Hospital porters and nurses spend much of each shift carrying medicine, meals and linen between departments. They need a self-driving delivery cart with a lockable cabinet. It shares corridors and lifts with patients, identifies staff by card or code, and opens only for them. If it fails, one person must be able to unlock it and push it aside.

The maker sells to hospitals through a catalogue and dealers, who service it on site. It has an assembly hall, a machine shop and an electrical bench. Its regular suppliers do castings, mouldings, composites, printing, machining, plate and sheet work, extrusions, plastics forming, rubber, finishing and circuit boards.

| Need | Target or limit |
|---|---|
| Volume | 300 a year |
| Price to the hospital | under €18,000; all tooling under €60,000 |
| Payload | 100 kg: 50 kg on the lowest level, 25 kg on each of two above |
| Each level | one Gastronorm 1/1 container, 530 x 325 mm, 150 mm deep |
| Overall size | 900 long, 700 wide, 1,450 mm high at most |
| Empty mass | 150 kg at most |
| Travel, laden | 1.2 m/s; 5 degree ramps; 10 mm thresholds |
| Stop from full speed, dry level floor | within 0.5 m |
| Running time | 7 h, driving 60% of it; 24 V, 150 W on average |
| Existing charging dock | 29 V, 30 A; two sprung contacts, 57 and 85 mm above the floor, 20 N each |
| Pull at the top of the screen | 200 N without tipping over |
| Push on the bumper | 300 N |
| Pull on a locked door | 100 N; stays locked without power |
| Stop functions | ISO 13849-1, performance level d |
| Cleaning | daily wiping with surface disinfectant |

**Design reasoning**

**What the corridor asks**

1. I size the drive at the limits: 150 kg of cart plus 100 kg of load, 2,453 N. A 5 degree ramp takes 214 N and rolling at 2% another 49 N. On two 170 mm wheels that is 263 / 2 x 0.085 = 11 N m each. A stop at 2.4 m/s² covers 1.2² / (2 x 2.4) = 0.3 m and takes 600 N, or 26 N m per wheel.

**Grip that grows with the load**

2. Two driven wheels at mid-length let the cart turn on the spot, with a caster near each corner. Fixed rigidly among four casters, a driven wheel would hang free at a threshold. Plain sprung arms lose too. At a friction of 0.6 the stop needs 1,000 N on the driven wheels, two thirds of an empty cart's weight, and springs set for that would leave the casters only a third.

3. So each wheel sits on a rocker, with a front caster ahead of the pivot. The wheel is 100 mm behind the pivot and the trailing caster touches 130 mm ahead, so the wheel gets 130 / 230 = 57% of what the two carry, before the damper's preload. The rocker swings 5 degrees each way between rubber buffers. A coil-over damper on its nose slows the body's nod. The arm is 20 mm aluminium plate, with its two bushes spread to the ends of a 64 mm sleeve.

4. A 24 V, 250 W servo motor gives 0.8 N m. Through a 20:1 planetary gearbox at 90% that is 14 N m, against the ramp's 11. The peak of 30 N m covers the stop, and the gearbox is rated at 30. At 3,000 rpm the wheel can turn at 150 rpm, and 1.2 m/s needs 135. Two 6204 bearings in a separate housing carry the wheel, so the gearbox takes almost none of the wheel's weight. The spring-applied brake holds 1.3 x 20 = 26 N m. A key-locking lever at the rear releases both brakes by cable.

**Three containers in a short body**

5. The cabinet is 454 mm wide inside and 609 mm deep at its walls. Its three levels have at least 184 mm of clear height, the least being under the latch bolts at the top, so a 150 mm container still lifts over the 20 mm shelf rim. An electronics bay behind the cabinet, deep enough for a 70 mm safety relay, would use up most of the 90 mm that the length limit leaves, and would need longer motor leads. The main computer, relay and drivers go under the floor, reached through a 300 x 400 mm well.

6. The liner is 1 mm stainless steel 304, welded, because it is wiped daily. Shelf rails screw through it into the frame, so the thin wall carries no payload. If a shelf's two end rims alone took 250 N over 354 mm, the stress would be 250 x 354 / 8 / 200 = 55 N/mm², about a quarter of the steel's yield.

7. The mass limit leaves room for steel, which costs less than an aluminium frame: a 5 mm base plate, and 25 x 2 mm square tube welded to a 3 mm deck. Four columns, on the rockers' clevises and the rear caster bridge, carry the frame.

**Doors that stay shut when the power fails**

8. One door would swing half a metre into the corridor; two swing about 250 mm each. Each has a solenoid latch that locks without power, and a key pulls both bolts by cable. A 100 N pull at the centre edge puts 100 x 266 / 230 = 116 N on an 8 mm bolt, about 2 N/mm² in shear.

9. The ABS skin lies on its 3 mm aluminium panel in 1 mm of elastic adhesive. Over 640 mm and 20 K the two move about 0.4 mm at each end, which a rigid bond would resist.

**Covers within the tooling budget**

10. I expect one injection tool for a cover over 900 mm tall to take most of the €60,000. At 300 a year the large covers are therefore vacuum formed in ABS and routed. This asks for draft, open radii and sloping pockets. Only the small neck cowl is moulded, in a plain aluminium tool.

**Stopping without trusting a computer**

11. A lidar looks out through a slot round the front, with a switch edge below it. Both, and three stop buttons, run through a two-channel safety relay, which orders the stop and watches both wheel encoders. If a wheel lags, it removes torque and drops the brakes. One button is at the rear, where nobody in front of the cart can reach it, so each flank has another, 147 mm behind the front and 745 mm up. Only 28 mm lie between skin and frame there, so these are flat ones, 25 mm deep. Each is clamped through a steel tab that takes the blow to the frame.

12. The base plate's edge lies 0.2 mm behind the bumper rail and backs it under a push. The push lands about 9 mm above the plate, so three folded brackets behind the rail share the load and keep it from tilting over that edge.

**Energy and the dock**

13. The average draw is 0.6 x 186 + 0.4 x 92 = 148 W. A 1,280 Wh lithium iron phosphate pack, used to 85%, gives 7.3 h. It rides in a key-locked drawer low at the rear and slides onto a floating plug. Two plated copper strips on an acetal block meet the dock at its heights. A relay closed by the dock's own voltage lets a flat pack charge.

**A screen people will pull on**

14. The neck is 5 mm steel, 97 mm wide. A 200 N pull 237 mm from its lower bend gives 47,400 / 404 = 117 N/mm², half the yield of S235. Its foot is clamped through steel spacers, so the plastic hood does not carry the preload.

**Cables**

15. Trunks climb behind the liner to the head. Motor leads hang in a loop at each rocker, and the light-ring leads pass through the side shells.

**Making**
- Plate, sheet and brackets: laser-cut and folded; mild steel is powder coated or zinc plated.
- Frame: sawn tube, welded in a jig, with rivet nuts.
- Rockers and clevises: milled aluminium. Housings, axles, pins and posts: turned.
- Large covers: vacuum formed. Flat plastics: routed, laser-cut or die-cut.
- Bought: motors, gearboxes, wheels, casters, dampers, battery, slides, locks, latches, sensors, computers and safety relay.

**Assembly and service**
1. Fit posts, buffers and floor sensors to the base plate.
2. Build each rocker on the bench, then dowel and screw its clevis down.
3. Add drivers, charging block, bumper, electronics tray, rear caster bridge, lidar, battery drawer and fascia.
4. Set the welded frame on the columns and connect the dampers.
5. Slide in the liner and shim it; fit floor cover and shelves.
6. Hang the door panels, fit the front surrounds with their stop buttons, then bond the door skins to even gaps.
7. Fit latches, head electronics, switch panel, rear cover, side shells, hood and screen.

For service, the electronics tray lifts out through the cabinet floor. With its side shell off, a driven wheel comes off sideways.

**Check against the brief**

| Target | Verdict |
|---|---|
| Price, tooling | not costed; formed covers, steel frame and bought drives serve it |
| Payload | shelf rims met by calculation; shelf rails and floor cover to be tested |
| Containers | met: 184 mm least height, about 16 mm to spare when a container is lifted over the top shelf's rim, and 12 mm over the mouth's curved sill at the lowest level; shelves 404 x 562 mm inside their rims |
| Size | met: about 625 wide, 810 long, 1,300 mm high |
| Mass | met on estimate: 125 kg, up to 134 kg by summing the pieces |
| Speed, ramp | met by calculation |
| 10 mm threshold | to be tested; the wheel's own travel is 9 mm, but a 10 mm step tilts the rocker only 10 / 230, or 2.5 degrees, and the body under 1 the other way |
| Stop | not shown: 0.3 m of braking by calculation needs a friction of about 0.66 empty and 0.57 laden; at 0.6 the empty cart takes 0.33 m, which leaves 0.14 s for lidar, relay and drivers to respond; both to be tested |
| Running time | 7.3 h by calculation, too thin a margin on estimated draws to count as met; the draws are to be measured |
| Dock | met: strips centred at 57 and 85 mm |
| Screen pull | neck met by calculation; tipping missed by estimate, see below; the stand under the neck and the plastic screen housing to be tested |
| Bumper | to be tested at its ends and over a single bracket |
| Locked door | to be tested, above all at the unlatched lower corner; the bolt itself is lightly loaded |
| Performance level d | to be validated |
| Disinfectant | ABS and acrylic to be tested against the hospital's products |
| Card or code | reader and scanner are in the head; the software that opens only for staff is still to be written and tested |
| Pushed aside by one person | rolling takes 49 N, but the drag of gearboxes and motors is to be measured, with one hand holding the sprung release lever |

Weak spots and what must change:
- Above about (1,226 x 90 + 2 x 72 x 141) / 1,228 = 106 N at the screen, by estimate, the empty body leans forward onto the rocker buffers. More spring preload would hold it but take grip from the wheels. Leaning is not yet tipping: the cart still stands on its front casters, and with its weight about 220 mm behind their contacts, by estimate, it takes a level pull of 1,226 x 220 / 1,290 = 209 N to tip it. That holds for an upright body. The 5 degree lean moves a centre of mass 115 mm above the pivots 10 mm forward, enough to fall below 200 N, and this cart's lies higher. So the need is missed: ballast low at the rear must be sized and added within the 16 kg left, flank edges included, at the cost of grip in a stop, and the pull must be tested before release.
- Wet floors and down ramps need a lower speed. The navigation computer sets it on mapped ramps and floors reported wet, but it can miss one: so the lidar's protective field is set to outreach the stop there from full speed, and to shorten only while the safety relay sees the wheels turn slower. Those stops have still to be measured. A 5 degree ramp pulls at 214 / 250 = 0.86 m/s², so below a friction of about 0.66 x 0.86 / 2.4 = 0.24 the empty cart slides at any speed, and wet ramps are closed to it. A ramp that nobody has reported wet stays open, and no length of field helps there: that risk remains, and the hospital must still be asked whether it can keep its ramps dry or close them to the cart.
- The switch edge does not run round the flanks, so guarding there is missed. A 22 mm edge on the side shells alone would reach 387 mm from the middle, about which the cart turns, while the rear corners swing out to 434 mm, and the hood's corners above them to about 470 mm. Still to be worked out are edges that run round those corners, yet part at the seams so that the side shells come off, and a turning speed at which the cart stops within the edges' give. The safety relay must read the edges and hold that speed; they take some of the 75 mm left in width.

The model below still lacks the flank edges and the ballast. The cart should not be released to run among patients until they are in and tested, and the speed limits with their lidar field, the stop buttons and the pull at the screen as well.

design.py (build123d, millimetres) builds the pieces and their assembly, and ends with product, the parts list, where each made piece names the folder of its shop programs. Its other words: bodies: what moves as one, the first standing still; joins: how the copies of a body hold; joints: a tree, each at 0 in the pose drawn; stops: copies that meet at the end of a range; loops: pins that close a linkage; couples: gears, screws, belts and cables; rolls: how it runs on the floor; springs: their two ends; cables: drawn only; order: each copy with the way it comes from, and how far; show: about six seconds of the product at work; along: threaded on before the wire is fixed; carries: the load of its use; yearly: how many are made in a year; spec: the ratings, loads, sizes and flows of such a product; drives: what moves each axis; tools: tool points with their payload. Part 1 of 5:

FILE: design.py
"""Hospital delivery robot: a two-door cabinet on a differential drive with two rockers. The doors face -Y."""

import functools
import math

from build123d import *


# ---------------------------------------------------------------- skin
WALL, HOOD_WALL = 3, 3.4  # formed ABS covers
SEAM = 1
HALF, FRONT, FRONT_R, CORNER_R = 287, -390, 650, 30
FRONT_AXIS = FRONT + FRONT_R
FRONT_SEAM, FRONT_TAPER = -215, 5
REAR, REAR_HALF, REAR_R, REAR_SEAM, REAR_TAPER, REAR_TOP = 372, 277, 70, 245, 3, 1040
SKIRT_Z, TUCK_Z, TUCK = 45, 80, 10  # the covers lean in by TUCK degrees below TUCK_Z
FASCIA_Z, LEDGE_Z, SLOT_Z, SILL_Z, HOOD_Z = 55, 138, 156, 209, 860
LEDGE, SLOT_BACK, SLOT_R, SLOT_DRAFT, SLOT_TOP, SILL_R = 18, -272, 2000, 3, 199, 7
GROOVE = [(-300, 86), (-140, 86), (-118, 101), (118, 101), (140, 86), (300, 86), (300, 126), (-300, 126)]  # it runs out in the corners
GROOVE_DEPTH, LEDGE_R = 5, 8
DOOR_HALF, DOOR_Z, DOOR_TOP, SMILE_R, DOOR_LOW_R, DOOR_TOP_R = 249, 259, 901, 820, 55, 18
NOTCH_HALF, NOTCH_DEPTH, NOTCH_RUN = 100, 9, 16
DOOR_ANGLE, DOOR_RIM, DOOR_EDGE_R, DOOR_GAP, DOOR_DRAFT = 11, 15, 5, 3.5, 3  # rims with draft for the forming tool
OPENING_HALF, BEVEL, BEVEL_DEPTH, BEVEL_DROP = 256, 10, 5, 5  # measured along the curve of the front
HOOD_DRAFT, HOOD_FLARE, TAIL, TAIL_R = 2, 0.7, 398, 40
HOOD_EDGE = [(FRONT_SEAM, 950), (REAR_SEAM, 995), (330, 1030)]
TOP_Z, TOP_RISE, SHOULDER, SHOULDER_R = 1078, 3.7, 22, 20
TOP_FRONT_HALF, TOP_REAR_HALF, TOP_REAR = 234, 268, 368
NOSE_Z, NOSE_HALF, NOSE_R, BROW, BROW_R, CHEEK, CHEEK_LEAN, BROW_BLEND = 1015, 200, 46, 25, 1350, 40, 8, 18
PLINTH_Y, PLINTH_Z, PLINTH, PLINTH_FLARE, PLINTH_BLEND = -145, 1080, (210, 166, 40), 60, 12
BAND_Z, BAND_BACK, BAND_WALL, TAPE = 931, -310, 2, 0.1
EYE_Z, WINDOW, WINDOW_BEVEL, WINDOW_SUNK, MODULE_X = 982, (230, 40), 4.5, 3, 187
READER, SCANNER = (56, 38), (52, 40)  # bought modules, their faces
HOOD_WINDOW, HOOD_PLAY, HOOD_HOLE, MODULE_PLAY = (464, 56, 10), 2, 60, 1.5
HOOD_SCREWS, HOOD_SCREW_ROOM, HOOD_TAB = ((120, 1015), (-120, 1015)), 12, (264, 1058, 1082)  # tab: width, foot and top of its bonded face
RING_Z, RING_R, RING_WIDTH, RING_X, RING_T = 305, 200, 13, 278, 12
ARCH_R, FIELD_X, FIELD_BORDER, FIELD_R, FIELD_DRAFT = 275, 267, 14, 40, 40
INSERT_T, DISC_T, DISC_X = 2, 3, 286
DISC_BOSS_R, FINGER_AT, FINGER_W = 145, (-164, 850), 22  # the disc tips over its boss, and a finger gets under the insert
LED_R, LED, LED_GROOVE = RING_R - RING_WIDTH / 2, (6, 3), (7, 4)
SONAR_D, SONAR_Z, SONAR_X, SONAR_PITCH = 15, 232, 205, 26
SIDE_SONAR = (-250, 696)
TILT, SCREEN_AT, SCREEN, SCREEN_R, BEZEL_T = 35, (0, -190, 1195), (425, 260), 40, 14
LIT, LIT_V = (294, 165), 20  # active area of a 13.3 inch panel
BUMPER_Z, BUMPER_H, BUMPER_R, BUMPER_DEPTH, BUMPER_SWEEP = 44, 22, 648, 22, 24.5
LIDAR_Y, LIDAR_D, LIDAR_HEAD_D = -332, 84, 70

# ---------------------------------------------------------------- fasteners
CLEAR = {3: 3.4, 4: 4.5, 5: 5.5, 6: 6.6, 8: 9}
PITCH = {3: 0.5, 4: 0.7, 5: 0.8, 6: 1, 8: 1.25}
SET_HOLE = CLEAR[6]  # for M5 screws into the welded frame: the piece can be set by 0.8 each way
SUNK_HEAD = 2.24  # ISO 10642 head, in diameters
CLINCH_HOLE, CLINCH_BODY = {4: 5.4, 5: 6.4, 6: 8.7}, {4: (7.9, 2), 5: (8.7, 2), 6: (11, 4)}  # self-clinching nuts
STANDOFF_HOLE, STANDOFF_H = 4.2, 10  # self-clinching M3 standoff
RIVET_HOLE, RIVET_HEAD, RIVET_L, RIVET_PLAIN = 7, 8, 11, 4  # M5 blind rivet nut with a small flush head
CABLE_HOLE, GROMMET_ROOM, GROMMET_LIP, SHEET = 28, 36, 1.5, 2


def square(dx, dy, x=0, y=0):
    return [(x + i * dx / 2, y + k * dy / 2) for k in (-1, 1) for i in (1, -1)]


def pair(x, y):
    return [(x, y), (-x, y)]


# ---------------------------------------------------------------- base
PLATE_Z, PLATE_T, PLATE_HALF, PLATE_REAR = 30, 5, 268, 358
PLATE_TOP = PLATE_Z + PLATE_T
CASTER_X, CASTER_Y, CASTER_D, CASTER_H, TRAIL, CASTER_ROOM = 168, 258, 100, 122, 28, 166
CASTER_HOLES, BRIDGE_T = (60, 44), 8
BRIDGE_TOP = CASTER_H + BRIDGE_T
BRIDGE = [(150, 146), (165, 58), (195, 58), (200, 190), (265, 250), (265, 298), (235, 328), (150, 356)]
BRIDGE_WINDOW, BRIDGE_WINDOW_Y = (220, 92), 234
POST_D, POSTS = 16, [*pair(150, 160), *pair(62, 300)]
COLUMN_D, COLUMN_Y, ACCESS_D = 22, 210, 15
AIR_INLETS, CLIFF_SENSORS, CLIFF_SENSOR = [*pair(58, -235), *pair(24, 312)], [*pair(88, -348), *pair(88, 335)], (12, 45)
LIDAR_SCREWS, LIDAR_CIRCLE, LIDAR_PLATE_T, LIDAR_SOCKET = [*pair(55, -325), (0, -280)], 56, 6, (40, 13)
RAIL_T, RAIL_H, BUMPER_BRACKETS, BUMPER_SCREW_Z, BUMPER_FOOT = 6, 24, (-11, 0, 11), 46.5, 16
RAIL_MID, RAIL_SWEEP, PLATE_R = PLATE_Z + RAIL_H / 2, BUMPER_SWEEP + 0.8, BUMPER_R - RAIL_T - 0.2  # the plate's edge backs the rail
BATTERY, BATTERY_Z, BATTERY_PLAY, BATTERY_LIP = (260, 216, 130), 134, 0.5, 14
DRAWER_BACK, DRAWER_HALF = REAR - WALL, BATTERY[0] / 2 + BATTERY_PLAY + SHEET
BATTERY_Y = DRAWER_BACK - SHEET - BATTERY_PLAY - BATTERY[1] / 2
DRAWER_RIM, STRAP_X, STRAP_W, PAD_T, PAD_SQUEEZE = 198, 141, 40, 4, 1.2
SLIDE, SLIDE_AT, SLIDE_TRAVEL = (280, 45, 12.7), (225, 162), 270  # length, height and width; y and z of its middle
RUNNER_SCREWS, SLIDE_SCREWS, SLIDE_FEET = pair(64, 0), pair(112, 0), (156, 45)
PLUG, PLUG_NOSE, PLUG_DROP, PLUG_SCREW_X, PLUG_FLANGE, PLUG_BUSH = (48, 20), (44, 16, 34), 80, 37, 5, 18
PLUG_GAP, PLUG_FLOAT, PLUG_LEAD_IN, PLUG_PLAY = 10, 3, 3, 0.25  # the nose has centred the plug 21 before home, and the pins meet at 11
HANGER_T, HANGER_SCREWS = 3, pair(40, 162)
CONTACT, CONTACTS = (6, 12), [(x, 0) for x in (-14, 0, 14)]  # output, common and charge pole; the signal pins are left out
DOCK, DOCK_Y, DOCK_SCREWS = (130, 63, 28), 350, pair(54, 362)
DOCK_THREAD = 17
STRIP, STRIP_Z, STRIP_SCREW_X, STRIP_SUNK = (100, 16, 4), (57, 85), 35, 2
NUT_H, NUT_ROOM, LUG_T, LUG_REACH, LUG_WASHER_T = 3.2, (12, 4), 0.8, 12, 0.5
TRAY, TRAY_Y, TRAY_Z, TRAY_RIM = (276, 280), -62, 140, 14
TRAY_SCREWS, TRAY_SLOT_Y = square(248, 220, 0, -55), -50
# Bought units on ears: length, width, height, and where their middles lie.
DRIVER, DRIVERS = (104, 76, 34), pair(68, 120)
CONTACTOR, CONTACTOR_AT, STUD_H, STUDS = (50, 56, 58), (0, -222), 6, square(28, 28)
PRECHARGE, PRECHARGES = (20, 16, 12), pair(36, -290)
FUSE_BLOCK, FUSE_BLOCK_AT, FUSE_STUDS = (104, 36, 30), (20, 314), [(16 * (k - 2.5), 0) for k in range(6)]  # plus, minus and four outlets
CHARGE_RELAY, CHARGE_RELAY_AT = (70, 50, 30), (0, 250)
CONVERTER, CONVERTERS = (58, 74, 30), pair(46, -145)
COMPUTER, COMPUTER_AT = (170, 116, 52), (0, -135)
RELAY, RELAY_AT = (67, 90, 70), (83, 20)
SCREEN_PC, SCREEN_PC_AT = (120, 90, 32), (110, 60)
EAR, EAR_T = 6, 2
CONTROL_BOARD, CONTROL_AT, LOCK_BOARD, LOCK_AT = (130, 90), (-50, 23), (110, 90), (-120, 60)
BOARD_T, BOARD_EDGE, PLUG_EDGE, PLUG_H = 1.6, 5, 11, 7
# The keyed sockets along the front and the rear edge of each board, and their pitch.
CONTROL_PLUGS = (
    ("left sonars", "computer", "drivers", "left brake", "supply", "right brake", "right sonars"),
    ("rear sonars", "head", "front cliffs", "rear cliffs", "battery", "charger", "safety"), 16,
)
LOCK_PLUGS = (
    ("left ring", "left sensor", "left latch", "right latch", "right sensor", "right ring"),
    ("supply", "bus", "left fan", "right fan", "screen"), 15,
)

# ---------------------------------------------------------------- drive; sizes along the axle count from the robot's middle
WHEEL_D, WHEEL_W, TRACK, RATIO = 170, 45, 462, 20
AXLE_Z = WHEEL_D / 2
# Each arm is a rocker, with a drive wheel behind its pivot and a front caster ahead of it, so the drive wheels' grip grows with the load.
ARM_X, ARM_T, ARM_LENGTH, ARM_DROP, ARM_HUB_R, ARM_EYE_R, SWING = 180, 20, 100, 23, 42, 23, 5
ARM_TAIL, ARM_SADDLE, ARM_NOSE = (88, -20, 7), 15, (-250, -180, 23)  # tail: end, underside, top; nose: tip, root, height
PAD_SCREWS, TOOLING_HOLE = (-238, -196), (-152, 28)
PIVOT_Z = AXLE_Z - ARM_DROP
ARM_IN, ARM_OUT = ARM_X - ARM_T / 2, ARM_X + ARM_T / 2
FLANGE, PILOT, FLANGE_CIRCLE, SHAFT_D, KEY = 60, 50, 70, 14, (5, 22)  # 60 mm servo flange, DIN 6885 key
GEARBOX_L, MOTOR_L, BRAKE_L, ENCODER_L, KEY_X = 58, 58, 25, 15, 160
CLAMP_SCREW = (11.5, 5, 9)  # in the gearbox's slit hub, from the middle of the motor's face
BEARING, BEARINGS_X, SEAL = (20, 47, 14), (187, 213), (25, 42, 7)  # 6204 bearings, DIN 3760 lip seal
SPACER_L = BEARINGS_X[1] - BEARINGS_X[0] - BEARING[2]
HOUSING_END, HOUSING_NOSE, HOUSING_FLANGE = 236, (56, 226), (84, 8)
HUB_X, HUB_T, HUB_D, HUB_CIRCLE, WEB_T = 237, 8, 55, 40, 6
PILOT_H, WAVE_SPRING, WAVES, NESTED = 3, (46.6, 40, 0.5), 4, 3  # nested wave springs take up what the stack of spacers and bearings strays
MOTOR_PLUG, BRAKE_LEVER, BRAKE_LEVER_AT, BRAKE_THROW = 27, (24, 56), 14, 15  # lever: its pivot and its eye from the motor's axis
PIVOT_D, BUSH, SLEEVE = 16, (20, 16, 26, 2), (32, 28, 64)  # flanged bush: outside, length, flange, its thickness; sleeve: outside, spigot, length
PIVOT_BORE = PIVOT_D + 0.02  # of the bushes as fitted and sized
CLEVIS, CLEVIS_CHEEK, CLEVIS_ROOF, CLEVIS_SCREW_PITCH, CLEVIS_PIN = 50, 12, 16, 26, (6, 16)
CLEVIS_CORNER_R, CLEVIS_THREAD = 5.5, 13
CLEVIS_SLOT, CLEVIS_X = SLEEVE[2] + 2 * BUSH[3] + 0.4, ARM_OUT - SLEEVE[2] / 2
BUFFER, BUFFER_Y = (20, 14), 72
# A coil-over damper on each rocker's nose holds the body back from nodding: 72 N of preload and 20 N s/mm, 141 from the pivot.
DAMPER_L, DAMPER_LEAN, DAMPER_D, DAMPER_CASE, DAMPER_ROD = 125, 40, 20, 52, (8, 46)  # case and rod reach so far from their spring seats
DAMPER_EYE, DAMPER_SLEEVE, DAMPER_SEAT = (20, 14), (14, 12, 24), (25, 3)  # sleeve: ends, waist, length; seat: from its eye, thickness
DAMPER_SPRING, DAMPER_LUG = (28, 2.5, 8), (40, 8, 12)  # spring: outside, wire, turns; lug: length, thickness, radius

# ---------------------------------------------------------------- frame and cabinet
TUBE, TUBE_WALL, DECK_Z, DECK_T, FRAME_TOP = 25, 2, 280, 3, 910
LINER_HALF, LINER_T, LINER_TOP, LINER_PLAY, FRAME_FRONT, LINER_BACK = 228, 1, 881, 3, -290, 290
FRAME_IN = LINER_HALF + LINER_PLAY
FRAME_X, FRAME_REAR = FRAME_IN + TUBE, -FRAME_FRONT
WELL, WELL_Y, FLOOR_COVER, FLOOR_COVER_Y, FLOOR_TAPE = (300, 400), -40, (416, 496), -8, (16, 1.5, 1)  # tape: width, free and fitted
BEARER_Z = DECK_Z - DECK_T - TUBE
RAIL_Z = (DECK_Z + TUBE / 2, 745, FRAME_TOP - TUBE / 2)
SHELL_SCREW_Y, TAB_SCREW_Y, TAB_H, SKIRT_Y, SKIRT_FOOT = 100, (-203, 232), 24, (-235, 277), 26
FRONT_STOP, STOP_DEPTH, STOP_TAB = (-243, RAIL_Z[1]), 25, (42, -226)  # tab: height of its head, and the y where that ends
SHELL_FOOT = FRAME_X + TAPE + WALL  # screw pockets behind the side inserts and discs
SKIRT_RAIL, SKIRT_RAIL_NOTCH, SKIRT_RAIL_NUTS = (410, 38, 76), (180, 21), [(-28, -150), (-28, 150)]  # length, reach inward, top
SILL_STRAP = (50, 90, 238)  # width, reach along the roof of the lidar slot, top
TRUNK, FEED_X = (208, 318), 152
SHELF_Z, SHELF, SHELF_T, SHELF_RAIL = (495, 695), (416, 574, 20), 1.5, (50, 28, 18)  # rail: width, drop, sloping guide
LEDGE_T, SHELF_STUD, SHELF_SLOT, SHELF_HEM = 2, (192, 200), (18, 10), 7
MAGNET_D, INSERT_MAGNET, DISC_MAGNET = 10, 5, 24
PANEL_T, PANEL_INSET = 3, 0.2
DOOR_BOND, BOND_START = 1, 14  # elastic bond between a door's skin and panel: its thickness, and where it starts beside the fold
PANEL_BACK = DOOR_RIM + PANEL_T
GASKET_INSET, GASKET_W, GASKET_T, GASKET_SQUEEZE, SEAM_TAPE = 16, 8, 8, 2.3, (2.2, 8, 0.5)
FACE_Y = PANEL_BACK + GASKET_T - GASKET_SQUEEZE
FACE_T, FACE_HALF, FACE_Z, MOUTH_INSET = 1.2, 256, (252, 908), 28
TRIM_LEG, TRIM_WALL = 3.5, 1.2  # the U profile on the edge of the loading mouth
HEADER_SLOT, HEADER_SLOT_AT = (20, 4), (-46, 897)
# Hinge, latch and strike are placed in the door's own frame.
HINGE_Z, PIVOT, DOOR_SWING = (400, 790), (266, 13), 105
HINGE_H, HINGE_PIN, HINGE_EYE, HINGE_NECK, HINGE_FOOT, HINGE_SCREW = 36, 5, 5, (17, 23), (235.5, 22), (240.5, 20)
HINGE_BUSH, HINGE_GAP, HINGE_T, HINGE_SCREW_PITCH = (6, 6, 10, 0.5), 38, 3, 16
HINGE_NOTCH = 236.5  # the cabinet face's notch ends on the liner's wall, and the weld runs through
HINGE_WASHER = (15, 5.3, 2)  # DIN 7349: it bridges the bracket's setting hole
HINGE_SAG, HINGE_CLIP_GAP = (HINGE_GAP - HINGE_H) / 2 - HINGE_BUSH[3], 1  # the arm rests on the lower ear, so the folded bracket may stray by 1
STOP_PIN, STOP_PIN_L, STOP_R, STOP_ANGLE = 4, 45, 11.5, 170
BOLT_AT, BOLT_D, BOLT_LIFT, DOOR_SENSOR_AT = (36, 50), 8, 8, (68, 60)  # the sensor watches the strike's very edge
STRIKE, STRIKE_Z, STRIKE_SCREWS = (22, 76, 62), 860, [(34, 842), (64, 842)]
STRIKE_SLOT, BOLT_BITE, SENSOR_GAP = (14, 10), 5, 2
LATCH_PLATE_T, LATCH_SCREWS, LATCH_CASE = 4, pair(9, 25), (32, 30, 56)
LATCH_Z = LINER_TOP + LINER_T + LATCH_PLATE_T

# ---------------------------------------------------------------- head and rear
HEAD_Z = FRAME_TOP + SHEET
CAMERA, CAMERA_LENS, CAMERA_SCREW_X, CAMERA_FEET = (165, 30, 40), (0, -366, 992), 40, pair(84, -310)
CAMERA_DIP = 25  # with its 58 degrees of view it sees the floor from 0.7 m ahead
MODULE_DEPTH, MODULE_EAR_X, MODULE_FOOT = 34, 35, pair(25, 20)
NECK_T, NECK_HOLE, NECK_SCREWS = 5, 14, square(128, 90, 0, PLINTH_Y + 5)
NECK_SPACER, HOOD_PAD, HOOD_PAD_X = (12, 6.4, 4.5), (16, 100, 1.5), 42  # the neck is clamped on steel, and the hood lies on foam
STAND_T, STAND_HALF, STAND_SPLAY, STAND_Y = 3, 110, 10, (PLINTH_Y - 35, PLINTH_Y + 45)
HEAD_SCREW_X = STAND_HALF + 16
STAND_SCREWS = [p for y in STAND_Y for p in pair(HEAD_SCREW_X, y)]
SCREEN_DEPTH, VESA, PANEL, BEZEL_LIP = 34, 75, (320, 194), 3  # VESA 75 mount
BEZEL_SCREWS = [*square(370, 180), *pair(185, 0)]
COWL_HALF, COWL_HEEL, COWL_WALL, COWL_LEAN, COWL_DRAFT, COWL_SCREWS = 88, -65, 2.5, 7, 2, pair(25, 18)
PROP_AT, ANTENNAS = (165, 260), pair(205, 170)
HATCH, HATCH_Z, HATCH_R, HATCH_SCREWS = (310, 204), 228, 10, square(282, 100, 0, 262)
DRAWER_LOCK_AT, LOCK_DEPTH, LOCK_SQUARE, CAM, HANDLE, HANDLE_Z = (-90, 300), 25, 7, (25, 16, 3), (96, 26, 10), 300
PANEL_HOLE, BREAKER_AT, SOCKET_AT = 22.3, (-50, 375), (50, 375)
BARREL_HOLE, BARREL_FLATS, BARREL_HEAD = (22.5, 20.2), 20, 28  # the double-D cut-out of quarter-turn locks
SWITCH_Z, SWITCH_WINDOW, SWITCH_LAP, SWITCH_GROMMETS = 965, (260, 56), 8, pair(90, 332)
SWITCH_AT, OVERRIDE_AT, STOP_AT, RELEASE_AT = [(x, SWITCH_Z) for x in (-105, -55, 0, 90)]
ACTUATOR_DEPTH, QUARTER_TURN = 56, 90
REAR_SONARS, FANS, SPEAKERS = pair(180, 325), pair(110, 830), pair(110, 720)
GRILLE_SLOT, GRILLE_PITCH, FAN_HOLES, SPEAKER_HOLES = 5, 10, square(50, 50), pair(32, 0)
FAN, FAN_HOLE = (60, 20), 4.3  # 60 mm fan, its holes on 50 x 50
FAN_SCREWS, GRILLE_SCREWS = [[(x + u, z + v) for x, z in places for u, v in holes] for places, holes in ((FANS, FAN_HOLES), (SPEAKERS, SPEAKER_HOLES))]
LAMP_LEAD_D, LAMP_LEAD_Z = 5, RING_Z + LED_R


def tan(degrees):
    return math.tan(math.radians(degrees))


def sin(degrees):
    return math.sin(math.radians(degrees))


def cos(degrees):
    return math.cos(math.radians(degrees))


def at(origin, way=(0, 0, 1), across=None):
    """The place whose Z runs along way."""
    return Plane(origin, x_dir=across, z_dir=way).location


def on_front(x, z, depth=0):
    """The place on the curved front above x, with Z pointing out of it and Y up."""
    s = x / FRONT_R
    c = math.sqrt(1 - s * s)
    return at((s * (FRONT_R - depth), FRONT_AXIS - c * (FRONT_R - depth), z), (s, -c, 0), (c, s, 0))


def block(x0, x1, y0, y1, z0, z1):
    return Solid.make_box(x1 - x0, y1 - y0, z1 - z0, Plane((x0, y0, z0)))


def both_sides(points):
    """A closed outline from its right half."""
    return [*points, *[(-x, y) for x, y in reversed(points)]]


def near(shapes, *points):
    return [min(shapes, key=lambda s: (s.center() - Vector(p)).length) for p in points]


def inset_line(points, inset):
    """An open line of straight runs, moved to its left by inset."""
    ways = [(Vector(b) - Vector(a)).normalized() for a, b in zip(points, points[1:])]
    lefts = [Vector(-w.Y, w.X) for w in ways]
    moved = [Vector(p) + (a + b) * (inset / (1 + a.dot(b))) for p, a, b in zip(points, [lefts[0], *lefts], [*lefts, lefts[-1]])]
    return [(p.X, p.Y) for p in moved]


def skin(*wires):
    return Solid.make_loft(list(wires), ruled=True)


def ring(outer, inner, height, z=0):
    with BuildPart() as part:
        with BuildSketch(Plane.XY.offset(z)):
            Circle(outer / 2)
            if inner:
                Circle(inner / 2, mode=Mode.SUBTRACT)
        extrude(amount=height)
    return part.part


def turned(profile):
    """A solid about Z from its (radius, z) outline."""
    with BuildPart() as part:
        with BuildSketch(Plane.XZ):
            Polygon(*profile, align=None)
        revolve(axis=Axis.Z)
    return part.part


def folded(plane, points, thickness, width):
    """Sheet that lies to the left of the line through points, bent at a radius of one thickness, and as wide to each side of plane."""
    other = inset_line(points, thickness)
    with BuildPart() as strip:
        with BuildSketch(plane) as section:
            Polygon(*points, *reversed(other), align=None)
            for k in range(1, len(points) - 1):
                a, b, c = map(Vector, points[k - 1:k + 2])
                outer, inner = (points[k], other[k]) if (b - a).cross(c - b).Z > 0 else (other[k], points[k])
                fillet(near(section.vertices(), inner), thickness)
                fillet(near(section.vertices(), outer), 2 * thickness)
        extrude(amount=width / 2, both=True)
    return strip.part


def upright(points, z, way=1):
    return [at((x, y, z), (0, 0, way), (1, 0, 0)) for x, y in points]


def drills(d, places, depth=8, blind=False):
    """Holes that go depth into the work from each place; blind ones end in a drill's point."""
    hole = turned([(0, 1), (d / 2, 1), (d / 2, -depth), (0, -depth - 0.3 * d * blind)])
    return [place * hole.solid() for place in places]


def tapped(d, places, depth):
    """Blind threads: the full size to depth, and the tap drill three pitches further."""
    core = (d - PITCH[d]) / 2
    floor = depth + 3 * PITCH[d]
    hole = turned([(0, 1), (d / 2, 1), (d / 2, -depth), (core, -depth), (core, -floor), (0, -floor - 0.6 * core)])
    return [place * hole.solid() for place in places]


def xy(place):
    return place.position.X, place.position.Y


# ================================================================ skin


def front_plan(inset, z, back=FRONT_SEAM + 30):
    """The body's outline from the front back to y = back: an arc, two corners and two tapered flanks."""
    flank = lambda y: HALF - inset / cos(FRONT_TAPER) + (y - FRONT_SEAM) * tan(FRONT_TAPER)
    side = [(flank(FRONT - 10), FRONT - 10)]
    if back < TAIL / 2:
        side += [(flank(back), back)]
    else:
        side += [(flank(FRONT_SEAM), FRONT_SEAM), (flank(FRONT_SEAM) + (back - FRONT_SEAM) * tan(HOOD_FLARE), back)]
    with BuildSketch() as plan:
        Polygon(*both_sides(side), align=None)
        with Locations((0, FRONT_AXIS)):
            Circle(FRONT_R - inset, mode=Mode.INTERSECT)
        fillet(plan.vertices().sort_by(Axis.Y)[:2], CORNER_R - inset)
        if back > TAIL / 2:
            fillet(plan.vertices().sort_by(Axis.Y)[-2:], TAIL_R - inset)
    return Pos(0, 0, z) * plan.face().outer_wire()


def rear_plan(inset, z):
    flank = lambda y: REAR_HALF - inset / cos(REAR_TAPER) - (y - REAR_SEAM) * tan(REAR_TAPER)
    with BuildSketch() as plan:
        Polygon(*both_sides([(flank(y), y) for y in (REAR_SEAM - 30, REAR - inset)]), align=None)
        fillet(plan.vertices().sort_by(Axis.Y)[-2:], REAR_R - inset)
    return Pos(0, 0, z) * plan.face().outer_wire()


def skirt_line(top):
    """The upright line of the lower covers, as (outward, height)."""
    low = SKIRT_Z - 15
    return [((low - TUCK_Z) * tan(TUCK), low), (0, TUCK_Z), (0, top)]


def wrapped(outline, grow, depth, y=None):
    """A smooth outline, drawn flat, grown by grow and laid on the curved front at depth; with y, its shadow on that plane."""
    runs = [[(edge @ (k / 8), edge % (k / 8)) for k in range(9)] for edge in outline.order_edges()]
    corners = [p for run in runs for p, _ in run]
    grow *= math.copysign(1, sum(a.cross(b).Z for a, b in zip(corners, corners[1:])))
    r = FRONT_R - depth
    laid = lambda s, z: (r * math.sin(s / FRONT_R), FRONT_AXIS - r * math.cos(s / FRONT_R) if y is None else y, z)
    return Wire([Edge.make_spline([laid(p.X + grow * way.Y, p.Y - grow * way.X) for p, way in run]) for run in runs])


def front_recess(outline, width, depth, inset, drop=0):
    """What a recess with a bevelled rim takes from the front; outline is the edge of its floor, and the lower bevel is wider by drop."""
    shift = inset * (math.hypot(width, depth) - width) / depth
    rim = lambda share, y=None: Pos(0, 0, -share * drop) * wrapped(outline, shift + share * width, inset + (1 - share) * depth, y)
    with BuildPart() as recess:
        add(skin(rim(1.5, FRONT - 20), rim(1.5), rim(-0.2), rim(-0.2, FRONT + 100)))
        with Locations((0, FRONT_AXIS, 0)):
            Cylinder(FRONT_R - inset - depth, 2 * REAR_TOP, rotation=(0, 0, 90), mode=Mode.SUBTRACT)
    return recess.part


@functools.cache
def opening_outline():
    """The door opening, drawn flat."""
    low, top = DOOR_Z - DOOR_GAP, DOOR_TOP + DOOR_GAP
    with BuildSketch() as opening:
        Polygon(*both_sides([(OPENING_HALF, low - 10), (OPENING_HALF, top)]), align=None)
        with Locations((0, DOOR_Z + SMILE_R)):
            Circle(SMILE_R + DOOR_GAP, mode=Mode.INTERSECT)
        fillet(opening.vertices().sort_by(Axis.Y)[:2], DOOR_LOW_R + DOOR_GAP)
        fillet(opening.vertices().sort_by(Axis.Y)[-2:], DOOR_TOP_R + DOOR_GAP)
    return opening.face().outer_wire()


def opening_cut(grow=0):
    """The opening as the router sees it from the front."""
    return Face(wrapped(opening_outline(), grow + 1, BEVEL_DEPTH, FRONT - 20))


def slot_plan(inset):
    """The wall behind the lidar, which runs out to the flanks."""
    with BuildSketch() as plan:
        Polygon(*both_sides(inset_line([(HALF - 45, SLOT_BACK - 30), (HALF, FRONT_SEAM), (HALF + 15, FRONT_SEAM + 30)], inset)), align=None)
        with Locations((0, SLOT_BACK + SLOT_R)):
            Circle(SLOT_R - inset, mode=Mode.INTERSECT)
        fillet(plan.vertices().sort_by(Axis.Y)[:2], CORNER_R - inset)
    return plan.face()


def side_prism(points):
    """A (y, z) outline drawn right across the robot."""
    return Solid.extrude(Face(Wire.make_polygon([(-2 * HALF, y, z) for y, z in points])), (4 * HALF, 0, 0))


@functools.cache
def fascia_body(inset):
    line = inset_line([*skirt_line(LEDGE_Z), (-LEDGE - 5, LEDGE_Z + LEDGE + 5)], inset)
    floor = lambda y: SLOT_Z - inset + (y - FRONT - LEDGE) * tan(SLOT_DRAFT / 3)
    with BuildSketch() as groove:
        Polygon(*GROOVE, align=None)
        fillet(groove.vertices(), 9)
    with BuildPart() as body:
        add(skin(*[front_plan(-out, z) for out, z in line]))
        add(side_prism([(FRONT - 10, floor(FRONT - 10)), (0, floor(0)), (0, SILL_Z), (FRONT - 10, SILL_Z)]), mode=Mode.SUBTRACT)
        level = [e for e in body.edges() if abs((e % 0.5).Z) < 0.1 and e.center().Y < FRONT_SEAM]
        fillet([e for e in level if e.center().Z > LEDGE_Z - 5], LEDGE_R - inset)
        add(front_recess(groove.face().outer_wire(), 5, GROOVE_DEPTH, inset), mode=Mode.SUBTRACT)
        extrude(Pos(0, 0, LEDGE_Z - 10) * slot_plan(inset), SILL_Z - LEDGE_Z + 40, dir=(0, 0, 1))
    return body.part


def make_fascia():
    with BuildPart() as fascia:
        add(fascia_body(0))
        add(fascia_body(WALL), mode=Mode.SUBTRACT)
        add(block(-400, 400, FRONT - 10, FRONT_SEAM - SEAM, FASCIA_Z, SLOT_TOP), mode=Mode.INTERSECT)
        with Locations((0, LIDAR_Y, SLOT_Z)):
            Cylinder(LIDAR_D / 2 + 1, 30, mode=Mode.SUBTRACT)
    return fascia.part


@functools.cache
def surround_body(inset):
    roof = lambda y: SILL_Z + inset - (y - FRONT) * tan(SLOT_DRAFT)
    with BuildPart() as body:
        extrude(Face(front_plan(inset, SLOT_Z, FRONT_SEAM + 30 + inset)), HOOD_Z - SLOT_Z + 15 + inset, dir=(0, 0, 1))
        add(side_prism([(FRONT - 10, roof(FRONT - 10)), (0, roof(0)), (0, 0), (FRONT - 10, 0)]), mode=Mode.SUBTRACT)
        under = body.faces().sort_by(Axis.Z)[0]
        fillet(under.edges().sort_by(Axis.Y)[:-1], SILL_R - inset)
        add(front_recess(opening_outline(), BEVEL, BEVEL_DEPTH, inset, BEVEL_DROP), mode=Mode.SUBTRACT)
    return body.part


def front_sonars(side):
    return [on_front(side * SONAR_X, SONAR_Z) * Pos(k * SONAR_PITCH / 2, 0, 0) for k in (-1, 1)]


def flank_sonars(side):
    y, z = SIDE_SONAR
    x = HALF + (y - FRONT_SEAM) * tan(FRONT_TAPER)
    return [at((side * x, y, z + k * SONAR_PITCH / 2), (side * cos(FRONT_TAPER), -sin(FRONT_TAPER), 0)) for k in (-1, 1)]


def front_stop(side):
    """The place of the stop button on a front flank, with Z pointing out of it and X up."""
    y, z = FRONT_STOP
    x = HALF + (y - FRONT_SEAM) * tan(FRONT_TAPER)
    return at((side * x, y, z), (side * cos(FRONT_TAPER), -sin(FRONT_TAPER), 0), (0, 0, 1))


@functools.cache
def make_right_surround():
    with BuildPart() as surround:
        add(surround_body(0))
        add(surround_body(WALL), mode=Mode.SUBTRACT)
        add(block(SEAM / 2, 400, FRONT - 10, FRONT_SEAM - SEAM, 0, HOOD_Z - SEAM), mode=Mode.INTERSECT)
        extrude(opening_cut(), 120, dir=(0, 1, 0), mode=Mode.SUBTRACT)
        with Locations(front_stop(1)):
            Cylinder(PANEL_HOLE / 2, 12, mode=Mode.SUBTRACT)
        with Locations(*front_sonars(1), *flank_sonars(1)):
            Cylinder(SONAR_D / 2, 12, mode=Mode.SUBTRACT)
    return surround.part


def mirrored(piece):
    with BuildPart() as other:
        mirror(piece, Plane.YZ)
    return other.part


def make_left_surround():
    return mirrored(make_right_surround())


def nose_section(y, inset):
    """The hood's brow and cheeks, cut across at y."""
    run = y - FRONT
    top = NOSE_Z + run * tan(BROW) - inset / cos(BROW)
    half = NOSE_HALF + run * tan(CHEEK) - inset * math.hypot(1, tan(CHEEK), tan(CHEEK_LEAN))
    with BuildSketch() as section:
        Polygon(*both_sides([(half + (NOSE_Z - z) * tan(CHEEK_LEAN), z) for z in (HOOD_Z - 40, top + 10)]), align=None)
        with Locations((0, top - BROW_R)):
            Circle(BROW_R, mode=Mode.INTERSECT)
        fillet(section.vertices().sort_by(Axis.Y)[-2:], NOSE_R - inset * 1.2)
    return Plane.XZ.offset(-y) * section.face().outer_wire()


def crown_plan(inset, down):
    """The outline of the hood's sloping top, down below it."""
    out = down * tan(SHOULDER) - inset / cos(SHOULDER)
    half = lambda y: TOP_FRONT_HALF + (TOP_REAR_HALF - TOP_FRONT_HALF) * (y - BAND_BACK) / (TOP_REAR - BAND_BACK) + out
    with BuildSketch() as plan:
        Polygon(*both_sides([(half(y), y) for y in (FRONT - 60, TOP_REAR + out)]), align=None)
        fillet(plan.vertices().sort_by(Axis.Y)[-2:], TAIL_R + out)
    return Location((0, 0, TOP_Z), (TOP_RISE, 0, 0)) * Pos(0, 0, -down) * plan.face().outer_wire()


@functools.cache
def hood_body(inset, plinth=True):
    low, high = HOOD_Z - 15, TOP_Z + 40
    lean = lambda z: inset + (z - HOOD_Z) * tan(HOOD_DRAFT)
    with BuildPart() as crown:
        add(skin(crown_plan(inset, TOP_Z - HOOD_Z + 60), crown_plan(inset, inset)))
        fillet(crown.faces().sort_by(Axis.Z)[-1].edges().sort_by(Axis.Y)[1:], SHOULDER_R - inset)
        add(skin(nose_section(FRONT - 10, inset), nose_section(TAIL + 10, inset)), mode=Mode.INTERSECT)
        fillet([e for e in crown.edges(Select.NEW) if FRONT < e.center().Y < 0 and e.center().Z > low], BROW_BLEND - inset)
    with BuildPart() as body:
        add(skin(*[front_plan(lean(z), z, TAIL - lean(z)) for z in (low, high)]))
        add(crown.part, mode=Mode.INTERSECT)
        if plinth:
            length, width, radius = PLINTH
            rims = []
            for down in (25, inset):
                out = down * tan(PLINTH_FLARE) - inset / cos(PLINTH_FLARE)
                with BuildSketch() as rim:
                    RectangleRounded(length + 2 * out, width + 2 * out, radius + out)
                rims.append(Pos(0, PLINTH_Y, PLINTH_Z - down) * rim.face().outer_wire())
            add(skin(*rims))
            fillet(body.edges(Select.NEW), PLINTH_BLEND + inset)
            top = min(body.faces(), key=lambda f: f.distance_to((0, PLINTH_Y, PLINTH_Z)))
            fillet(top.edges(), PLINTH_BLEND - inset)
    return body.part


def hood_edge():
    """What is trimmed off under the hood's flanks and tail, as (y, z)."""
    return [
        (FRONT_SEAM - SEAM, HOOD_Z - 30), (FRONT_SEAM - SEAM, HOOD_EDGE[0][1]),
        *HOOD_EDGE[1:], (TAIL + 30, HOOD_EDGE[-1][1]), (TAIL + 30, HOOD_Z - 30),
    ]


def make_hood():
    with BuildPart() as hood:
        add(hood_body(0))
        add(hood_body(HOOD_WALL), mode=Mode.SUBTRACT)
        split(bisect_by=Plane.XY.offset(HOOD_Z))
        extrude(opening_cut(HOOD_PLAY), 120, dir=(0, 1, 0), mode=Mode.SUBTRACT)
        with BuildSketch(Plane.YZ):
            trim = Polygon(*hood_edge(), align=None)
            fillet(near(trim.vertices(), HOOD_EDGE[0]), 6)
        extrude(amount=400, both=True, mode=Mode.SUBTRACT)
        with BuildSketch(Plane.XZ.offset(-FRONT)):
            with Locations((0, EYE_Z)):
                RectangleRounded(*HOOD_WINDOW)
        extrude(amount=-80, mode=Mode.SUBTRACT)
        add(drills(NECK_HOLE, upright(NECK_SCREWS, PLINTH_Z)), mode=Mode.SUBTRACT)  # oversize, to set the seams
        add(drills(HOOD_HOLE, upright([(0, PLINTH_Y)], PLINTH_Z)), mode=Mode.SUBTRACT)
    return hood.part


WINDOW_R = FRONT_R - (EYE_Z - HOOD_Z) * tan(HOOD_DRAFT)
ON_BAND = Pos(0, FRONT_AXIS - WINDOW_R, EYE_Z) * Rot(-HOOD_DRAFT, 0, 0)


@functools.cache
def band_body(inset):
    """The hood's nose, with the bevelled recess in which the camera's window lies."""
    with BuildSketch() as floor:
        SlotOverall(WINDOW[0] + 6, WINDOW[1] + 6)
    with BuildPart() as body:
        add(hood_body(inset, False))
        add(ON_BAND * Pos(0, -FRONT, 0) * front_recess(floor.face().outer_wire(), WINDOW_BEVEL, WINDOW_SUNK, inset), mode=Mode.SUBTRACT)
    return body.part


def band_openings():
    """The camera's window and the openings for reader and scanner, as (x, z)."""
    narrowing = math.sqrt(1 - (MODULE_X / FRONT_R) ** 2)
    with BuildSketch() as openings:
        with Locations((0, EYE_Z)):
            SlotOverall(*WINDOW)
        for side, (width, height) in ((-1, READER), (1, SCANNER)):
            with Locations((side * MODULE_X * (WINDOW_R + BAND_WALL / 2) / FRONT_R, EYE_Z)):
                RectangleRounded(width * narrowing + 2 * MODULE_PLAY + 1, height + 2 * MODULE_PLAY, 3.5)
    return openings.sketch


def make_band():
    with BuildPart() as band:
        add(band_body(-TAPE - BAND_WALL))
        add(band_body(-TAPE), mode=Mode.SUBTRACT)
        add(block(-400, 400, FRONT - 10, BAND_BACK, BAND_Z, TOP_Z), mode=Mode.INTERSECT)
        extrude(Plane.XZ.offset(-FRONT) * band_openings(), 60, dir=(0, 1, 0), mode=Mode.SUBTRACT)
    return band.part


def flank_x(y):
    return HALF + (REAR_HALF - HALF) * (y - FRONT_SEAM) / (REAR_SEAM - FRONT_SEAM)


def shell_outline(inset=0, low=SKIRT_Z):
    """The side shell seen from the side, as (y, z)."""
    (y0, z0), (y1, z1) = HOOD_EDGE[:2]
    top = lambda y: z0 + (z1 - z0) * (y - y0) / (y1 - y0) - SEAM - inset
    return [(y0 + inset, low), (y1 - inset, low), (y1 - inset, top(y1 - inset)), (y0 + inset, top(y0 + inset))]


def field_outline(x, inset=0):
    """The sunk field where its sloping walls cross x."""
    grow = (x - FIELD_X) * tan(FIELD_DRAFT) + inset / cos(FIELD_DRAFT)
    with BuildSketch() as field:
        Polygon(*shell_outline(2 * FIELD_BORDER - grow, RING_Z - grow), align=None)
        fillet(field.vertices(), FIELD_R + grow)
    return Plane.YZ.offset(x) * field.face().outer_wire()


def shell_screws():
    return [(k * SHELL_SCREW_Y, z) for z in RAIL_Z for k in (-1, 1)]


@functools.cache
def shell_body(inset):
    with BuildPart() as body:
        add(skin(*[
            Wire.make_polygon([
                (FRAME_X - 10, y, SKIRT_Z - 15),
                *[(flank_x(y) + out, y, z) for out, z in inset_line(skirt_line(REAR_TOP), inset)],
                (FRAME_X - 10, y, REAR_TOP),
            ])
            for y in (FRONT_SEAM - 90, REAR_SEAM + 60)
        ]))
        add(skin(field_outline(FIELD_X - inset, inset), field_outline(HALF + 5, inset)), mode=Mode.SUBTRACT)
        with Locations(at((FIELD_X - 6, 0, RING_Z), (1, 0, 0))):
            Cylinder(RING_R + 12, 40, align=(Align.CENTER, Align.CENTER, Align.MIN), mode=Mode.SUBTRACT)
        with BuildSketch() as seat:
            line = [
                (ARCH_R + 12, FIELD_X - 4), (RING_R + 16, HALF + 1), (RING_R + 9, HALF + 1), (RING_R + 1, RING_X),
                (DISC_BOSS_R + DISC_X - RING_X, RING_X), (DISC_BOSS_R, DISC_X), (0, DISC_X),
            ]
            line = inset_line(line, inset)
            Polygon(*line, (0, FRAME_X - 10), (line[0][0], FRAME_X - 10), align=None)
        revolve(Plane((0, 0, RING_Z), x_dir=(0, 0, -1), z_dir=(0, -1, 0)) * seat.face(), Axis((0, 0, RING_Z), (1, 0, 0)))
        with Locations(*[at((SHELL_FOOT - inset, y, z), (1, 0, 0)) for y, z in shell_screws()]):
            foot = 9 + inset * tan(22.5)
            Cone(foot, foot + 35, 35, align=(Align.CENTER, Align.CENTER, Align.MIN), mode=Mode.SUBTRACT)
        with Locations(at((SHELL_FOOT - inset, *FINGER_AT), (1, 0, 0))):
            Cone(foot + 3, foot + 12, 9, align=(Align.CENTER, Align.CENTER, Align.MIN), mode=Mode.SUBTRACT)
    return body.part


@functools.cache
def make_right_side_shell():
    with BuildPart() as shell:
        add(shell_body(0))
        add(shell_body(WALL), mode=Mode.SUBTRACT)
        add(side_prism(shell_outline()), mode=Mode.INTERSECT)
        with Locations(*[at((FRAME_X, y, z), (1, 0, 0)) for y, z in shell_screws()]):
            Cylinder(SET_HOLE / 2, 10, mode=Mode.SUBTRACT)
        with Locations(at((RING_X, 0, LAMP_LEAD_Z), (1, 0, 0))):
            Cylinder(LAMP_LEAD_D / 2, 10, mode=Mode.SUBTRACT)
    return shell.part


def make_left_side_shell():
    return mirrored(make_right_side_shell())


def make_side_insert():
    with BuildPart() as insert:
        extrude(Face(field_outline(FIELD_X - 1)).moved(Pos(1 - FIELD_X, 0, 0)), INSERT_T, dir=(1, 0, 0))
        with Locations(at((0, 0, RING_Z), (1, 0, 0))):
            Cylinder(ARCH_R + 2, 10, mode=Mode.SUBTRACT)
        with BuildSketch(Plane.YZ):
            with Locations(FINGER_AT):
                SlotOverall(2 * FINGER_W, FINGER_W, align=(Align.MAX, Align.CENTER))
        extrude(amount=INSERT_T, mode=Mode.SUBTRACT)
    return insert.part


def make_light_ring():
    """Opal acrylic; the LED strip lies in the groove in its back and shines out through it."""
    with BuildPart() as light:
        add(ring(2 * RING_R, 2 * (RING_R - RING_WIDTH), RING_T))
        add(led_band(*LED_GROOVE), mode=Mode.SUBTRACT)
    return light.part


def led_band(width, height):
    return ring(2 * LED_R + width, 2 * LED_R - width, height)


def make_side_disc():
    return ring(2 * (RING_R - RING_WIDTH) - SEAM, 0, DISC_T)


@functools.cache
def rear_body(inset):
    return skin(*[rear_plan(-out, z) for out, z in inset_line(skirt_line(REAR_TOP + 15), inset)])

def rear_openings():
    """Hatch, charging block, the switch panel's window, breaker, socket, sensors, grilles and their screw holes, as (x, z)."""
    with BuildSketch() as openings:
        with Locations((0, HATCH_Z)):
            RectangleRounded(*HATCH, HATCH_R)
        with Locations((0, SKIRT_Z)):
            RectangleRounded(DOCK[0] + 2, 2 * (PLATE_TOP + DOCK[1] + 1 - SKIRT_Z), 6)
        with Locations((0, SWITCH_Z)):
            RectangleRounded(*SWITCH_WINDOW, HATCH_R)
        with Locations(BREAKER_AT, SOCKET_AT):
            Circle(PANEL_HOLE / 2)
        with Locations(*REAR_SONARS):
            Circle(SONAR_D / 2)
        with Locations(*FANS):
            with GridLocations(0, GRILLE_PITCH, 1, 5):
                SlotOverall(38, GRILLE_SLOT)
        with Locations(*SPEAKERS):
            with GridLocations(0, GRILLE_PITCH, 1, 3):
                SlotOverall(38, GRILLE_SLOT)
        for d, points in ((CLEAR[3], GRILLE_SCREWS), (CLEAR[4], FAN_SCREWS), (HOOD_SCREW_ROOM, HOOD_SCREWS)):
            with Locations(*points):
                Circle(d / 2)
    return openings.sketch


def make_rear_cover():
    with BuildPart() as cover:
        add(rear_body(0))
        add(rear_body(WALL), mode=Mode.SUBTRACT)
        add(block(-400, 400, REAR_SEAM + SEAM, REAR + 10, SKIRT_Z, REAR_TOP), mode=Mode.INTERSECT)
        extrude(Plane.XZ.offset(-REAR - 1) * rear_openings(), 20, dir=(0, -1, 0), mode=Mode.SUBTRACT)
    return cover.part


def door_place(side):
    """A door's own frame: X runs along the chord of its front from the centre seam outward (times side), Y into the cabinet."""
    return Location((0, FRONT, 0), (0, 0, side * DOOR_ANGLE))


def door_outline(inset, y, notch=True):
    """The right door seen square on, carried on past the centre seam."""
    top, low = DOOR_TOP - inset, DOOR_TOP - NOTCH_DEPTH - inset
    slope = math.atan2(NOTCH_DEPTH, NOTCH_RUN)
    foot = NOTCH_HALF + inset * math.tan(slope / 2)
    upper = [(DOOR_HALF - inset, top), (foot + NOTCH_RUN, top), (foot, low), (-30, low)] if notch else [(DOOR_HALF - inset, low), (-30, low)]
    with BuildSketch() as outline:
        Polygon((-30, DOOR_Z - 10), (DOOR_HALF - inset, DOOR_Z - 10), *upper, align=None)
        with Locations((0, DOOR_Z + SMILE_R)):
            Circle(SMILE_R - inset, mode=Mode.INTERSECT)
        fillet(near(outline.vertices(), (DOOR_HALF, DOOR_Z)), DOOR_LOW_R - inset)
        fillet(near(outline.vertices(), upper[0]), max(DOOR_TOP_R - inset, 6))
        if notch:
            fillet(near(outline.vertices(), upper[1]), 14 - inset)
            fillet(near(outline.vertices(), upper[2]), 8 + inset)
    return Plane.XZ.offset(-y) * outline.face().outer_wire()


@functools.cache
def door_body(inset):
    with BuildPart() as body:
        add(skin(*[door_outline(inset + (DOOR_RIM - y) * tan(DOOR_DRAFT), y) for y in (-20, DOOR_RIM + 10)]))
        with Locations((FRONT_R * sin(DOOR_ANGLE), FRONT_R * cos(DOOR_ANGLE), 0)):
            Cylinder(FRONT_R - inset, 2 * REAR_TOP, rotation=(0, 0, 90), mode=Mode.INTERSECT)
        face = body.faces().sort_by(SortBy.AREA)[-2:].sort_by(Axis.Y)[0]
        fillet(face.edges().sort_by(Axis.X)[1:], DOOR_EDGE_R - inset)
    return body.part


SEAM_PLANE = Plane((SEAM / cos(DOOR_ANGLE), 0, 0), z_dir=(cos(DOOR_ANGLE), -sin(DOOR_ANGLE), 0))


@functools.cache
def make_right_door_skin():
    with BuildPart() as door:
        add(door_body(0))
        add(door_body(WALL), mode=Mode.SUBTRACT)
        split(bisect_by=Plane.XZ.offset(DOOR_BOND + TAPE - DOOR_RIM))
        split(bisect_by=SEAM_PLANE)
    return door.part


def make_left_door_skin():
    return mirrored(make_right_door_skin())


SCREEN_PLACE = Location(SCREEN_AT, (90 - TILT, 0, 0))


# ================================================================ base


def bumper_place(angle, z, radius=BUMPER_R - RAIL_T):
    """A place on the bumper's arc, with Y pointing into the robot."""
    return Location((0, FRONT_AXIS, z), (0, 0, angle)) * Pos(0, -radius, 0)


def ears(size, middle):
    return [(middle[0] + k * (size[0] / 2 + EAR), middle[1]) for k in (1, -1)]


def board_holes(size, middle=(0, 0)):
    return square(size[0] - 2 * BOARD_EDGE, size[1] - 2 * BOARD_EDGE, *middle)


def both_ends(points):
    """Points of the front half, and where they fall when that half is turned to the rear."""
    return [*points, *[(-x, -y) for x, y in points]]


CASTERS = both_ends(pair(CASTER_X, -CASTER_Y))
FLOOR_UNIT_SCREWS = [
    p
    for size, middles in (
        (DRIVER, DRIVERS), (CONTACTOR, [CONTACTOR_AT]), (PRECHARGE, PRECHARGES), (CONVERTER, CONVERTERS), (CHARGE_RELAY, [CHARGE_RELAY_AT]),
    )
    for m in middles
    for p in ears(size, m)
]
TRAY_UNIT_SCREWS = [*ears(COMPUTER, COMPUTER_AT), *ears(RELAY, RELAY_AT)]
CLEVIS_FEET, CLEVIS_DOWELS = square(CLEVIS_SLOT + CLEVIS_CHEEK, CLEVIS_SCREW_PITCH), pair((CLEVIS_SLOT + CLEVIS_CHEEK) / 2, 0)
CLEVIS_SCREWS, CLEVIS_PINS = [[(x + u, y + v) for x, y in pair(CLEVIS_X, -ARM_LENGTH) for u, v in holes] for holes in (CLEVIS_FEET, CLEVIS_DOWELS)]
SLIDE_FOOT_SCREWS = square(2 * SLIDE_FEET[0], 2 * SLIDE_FEET[1], 0, SLIDE_AT[0])
BUMPER_FEET = [xy(bumper_place(a, 0) * Pos(0, BUMPER_FOOT, 0)) for a in BUMPER_BRACKETS]


def flank_place(y, side, z):
    """The place on the inside of a front or rear flank, with X pointing out of the robot."""
    half, seam, taper = (HALF, FRONT_SEAM, -FRONT_TAPER) if y < 0 else (REAR_HALF, REAR_SEAM, REAR_TAPER)
    x = half - (y - seam) * tan(taper) - (WALL + TAPE) / cos(taper)
    return Location((side * x, y, z), (0, 0, taper if side > 0 else 180 - taper))


# The front brackets hang on posts, flange down; the rear ones stand on the bridge.
SKIRT_PLACES = [
    *[flank_place(SKIRT_Y[0], s, CASTER_H + SHEET) * Rot(180, 0, 0) for s in (1, -1)],
    *[flank_place(SKIRT_Y[1], s, BRIDGE_TOP) for s in (1, -1)],
]
SKIRT_SCREWS = [xy(place * Pos(-SKIRT_FOOT, 0, 0)) for place in SKIRT_PLACES]
BASE_POSTS = [*POSTS, *LIDAR_SCREWS, *SKIRT_SCREWS[:2]]
FLANK_TAPER = math.degrees(math.atan2(HALF - REAR_HALF, REAR_SEAM - FRONT_SEAM))
SKIRT_RAIL_PLACES = [Location((s * flank_x(0), 0, 0), (0, 0, 90 - s * (90 - FLANK_TAPER))) for s in (1, -1)]
SKIRT_RAIL_SCREWS = [xy(place * Pos(*nut, 0)) for place in SKIRT_RAIL_PLACES for nut in SKIRT_RAIL_NUTS]


def make_base_plate():
    wheel_room = WHEEL_D - 10
    with BuildPart() as plate:
        with BuildSketch() as outline:
            tongue = DOCK[0] / 2
            Polygon(*both_sides([(PLATE_HALF, FRONT), (PLATE_HALF, PLATE_REAR), (tongue + 20, PLATE_REAR), (tongue, REAR)]), align=None)
            with Locations((0, FRONT_AXIS)):
                Circle(PLATE_R, mode=Mode.INTERSECT)
            fillet(outline.vertices().sort_by(Axis.Y)[:2], CORNER_R)
            fillet(near(outline.vertices(), *pair(PLATE_HALF, PLATE_REAR)), REAR_R)
            with Locations(*CASTERS):
                Circle(CASTER_ROOM / 2, mode=Mode.SUBTRACT)
            with Locations(*pair(PLATE_HALF, 0)):  # open to the edge, so that the wheel comes off sideways
                RectangleRounded(2 * PLATE_HALF - TRACK + WHEEL_W + 8, wheel_room, 12, mode=Mode.SUBTRACT)
            fillet(near(outline.vertices(), *square(2 * PLATE_HALF, wheel_room)), 5)
            with Locations(*pair(ARM_OUT, 0)):
                RectangleRounded(3 * ARM_T, 2 * ARM_HUB_R + 10, 8, mode=Mode.SUBTRACT)
            with Locations(*AIR_INLETS):
                with GridLocations(GRILLE_PITCH * 1.2, 0, 3, 1):
                    SlotOverall(60, GRILLE_SLOT + 1, rotation=90, mode=Mode.SUBTRACT)
            for d, points in (
                (CLEAR[6], [*BASE_POSTS, *TRAY_SCREWS, *DOCK_SCREWS, *CLEVIS_SCREWS, *SKIRT_RAIL_SCREWS]), (CLEVIS_PIN[0], CLEVIS_PINS),
                (CLIFF_SENSOR[0], CLIFF_SENSORS), (6, pair(ARM_X, BUFFER_Y)), (5, BUMPER_FEET), (4, FLOOR_UNIT_SCREWS),
            ):
                with Locations(*points):
                    Circle(d / 2, mode=Mode.SUBTRACT)
        extrude(amount=PLATE_T)
    return plate.part


def make_caster_bridge():
    """It carries the rear casters, the rear columns and the battery's slides; its two horns stop the rockers."""
    with BuildPart() as bridge:
        with BuildSketch() as outline:
            Polygon(*both_sides(BRIDGE), align=None)
            fillet(outline.vertices(), 8)
            with Locations((0, BRIDGE_WINDOW_Y)):
                RectangleRounded(*BRIDGE_WINDOW, 20, mode=Mode.SUBTRACT)
            holes = (
                (8, [p for c in CASTERS[2:] for p in square(*CASTER_HOLES, *c)]),
                (CLEAR[8], pair(ARM_X, COLUMN_Y)),
                (6, [*SKIRT_SCREWS[2:], *pair(ARM_X, BUFFER_Y)]),
                (5, [*SLIDE_FOOT_SCREWS, *HANGER_SCREWS]),
            )
            for d, points in holes:
                with Locations(*points):
                    Circle(d / 2, mode=Mode.SUBTRACT)
        extrude(amount=BRIDGE_T)
        with Locations(*upright(POSTS, BRIDGE_T)):
            CounterSinkHole(CLEAR[6] / 2, SUNK_HEAD * 6 / 2, counter_sink_angle=90)
    return bridge.part


def make_caster_pad():
    """Origin on the right front caster's axis; turned over, it is the left one."""
    x, (width, length) = ARM_X - CASTER_X, (v / 2 + 12 for v in CASTER_HOLES)
    tail = ARM_NOSE[1] + CASTER_Y - 5
    with BuildPart() as pad:
        with BuildSketch() as outline:
            Polygon(
                (-width, -length), (width, -length), (width, length), (x + 12, tail),
                (x - 12, tail), (x - 30, length), (-width, length), align=None,
            )
            fillet(outline.vertices(), 8)
            with Locations(*square(*CASTER_HOLES), *[(x, y + CASTER_Y) for y in PAD_SCREWS]):
                Circle(4, mode=Mode.SUBTRACT)
        extrude(amount=BRIDGE_T)
    return pad.part


def pillar_profile(d, length):
    return [(0, 0), (d / 2 - 0.5, 0), (d / 2, 0.5), (d / 2, length - 0.5), (d / 2 - 0.5, length), (0, length)]


def pillar(d, length, thread):
    with BuildPart() as part:
        add(turned(pillar_profile(d, length)))
        add(tapped(thread, [at((0, 0, length)), at((0, 0, 0), (0, 0, -1))], 2.25 * thread), mode=Mode.SUBTRACT)
    return part.part


def make_base_post():
    return pillar(POST_D, CASTER_H - PLATE_TOP, 6)


def make_tray_post():
    return pillar(POST_D, TRAY_Z - PLATE_TOP, 6)


def make_column():
    return pillar(COLUMN_D, BEARER_Z - BRIDGE_TOP, 8)


def make_caster_plate():
    with BuildPart() as top:
        with BuildSketch():
            RectangleRounded(CASTER_HOLES[0] + 20, CASTER_HOLES[1] + 20, 8)
            with GridLocations(*CASTER_HOLES, 2, 2):
                Circle(CLEAR[8] / 2, mode=Mode.SUBTRACT)
        extrude(amount=-4)
        add(turned([(6.05, -4), (26, -4), (28, -8), (26, -13), (6.05, -13)]))
        add(ring(12.1, 0, 5, -4), mode=Mode.SUBTRACT)
        add(ring(20, 0, 2.6, -2.5), mode=Mode.SUBTRACT)
    return top.part


def make_caster_fork():
    axle = CASTER_D / 2 - CASTER_H
    with BuildPart() as fork:
        with BuildSketch(Plane.YZ) as cheek:
            Polygon((-20, -17), (20, -17), (TRAIL + 12, axle + 4), (TRAIL + 8, axle - 10), (TRAIL - 10, axle - 10), align=None)
            fillet(cheek.vertices().sort_by(Axis.Y)[:3], 7)
        extrude(amount=17, both=True)
        add(block(-14, 14, -50, 50, -CASTER_H, -18), mode=Mode.SUBTRACT)
        add(turned([(0, -18), (26, -18), (26, -13.1), (6, -13.1), (6, -2.4), (9.5, -2.4), (9.5, -0.4), (0, -0.4)]))
        add(at((0, TRAIL, axle), (1, 0, 0)) * turned([(0, -20), (6.5, -20), (6.5, -13.1), (4, -13.1), (4, 13.1), (6.5, 13.1), (6.5, 20), (0, 20)]))
    return fork.part


def make_caster_wheel():
    r = CASTER_D / 2
    with BuildPart() as wheel:
        add(turned([
            (4.05, -13), (10, -13), (12, -7), (r - 11, -7), (r - 9, -12), (r, -12), (r, 12),
            (r - 9, 12), (r - 11, 7), (12, 7), (10, 13), (4.05, 13),
        ]))
        fillet([e for e in wheel.edges().filter_by(GeomType.CIRCLE) if e.radius > r - 1], 4)
    return wheel.part


LIDAR_FEET = [(LIDAR_CIRCLE / 2 * sin(a), -LIDAR_CIRCLE / 2 * cos(a)) for a in (0, 120, 240)]
LIDAR_Z = CASTER_H + LIDAR_PLATE_T
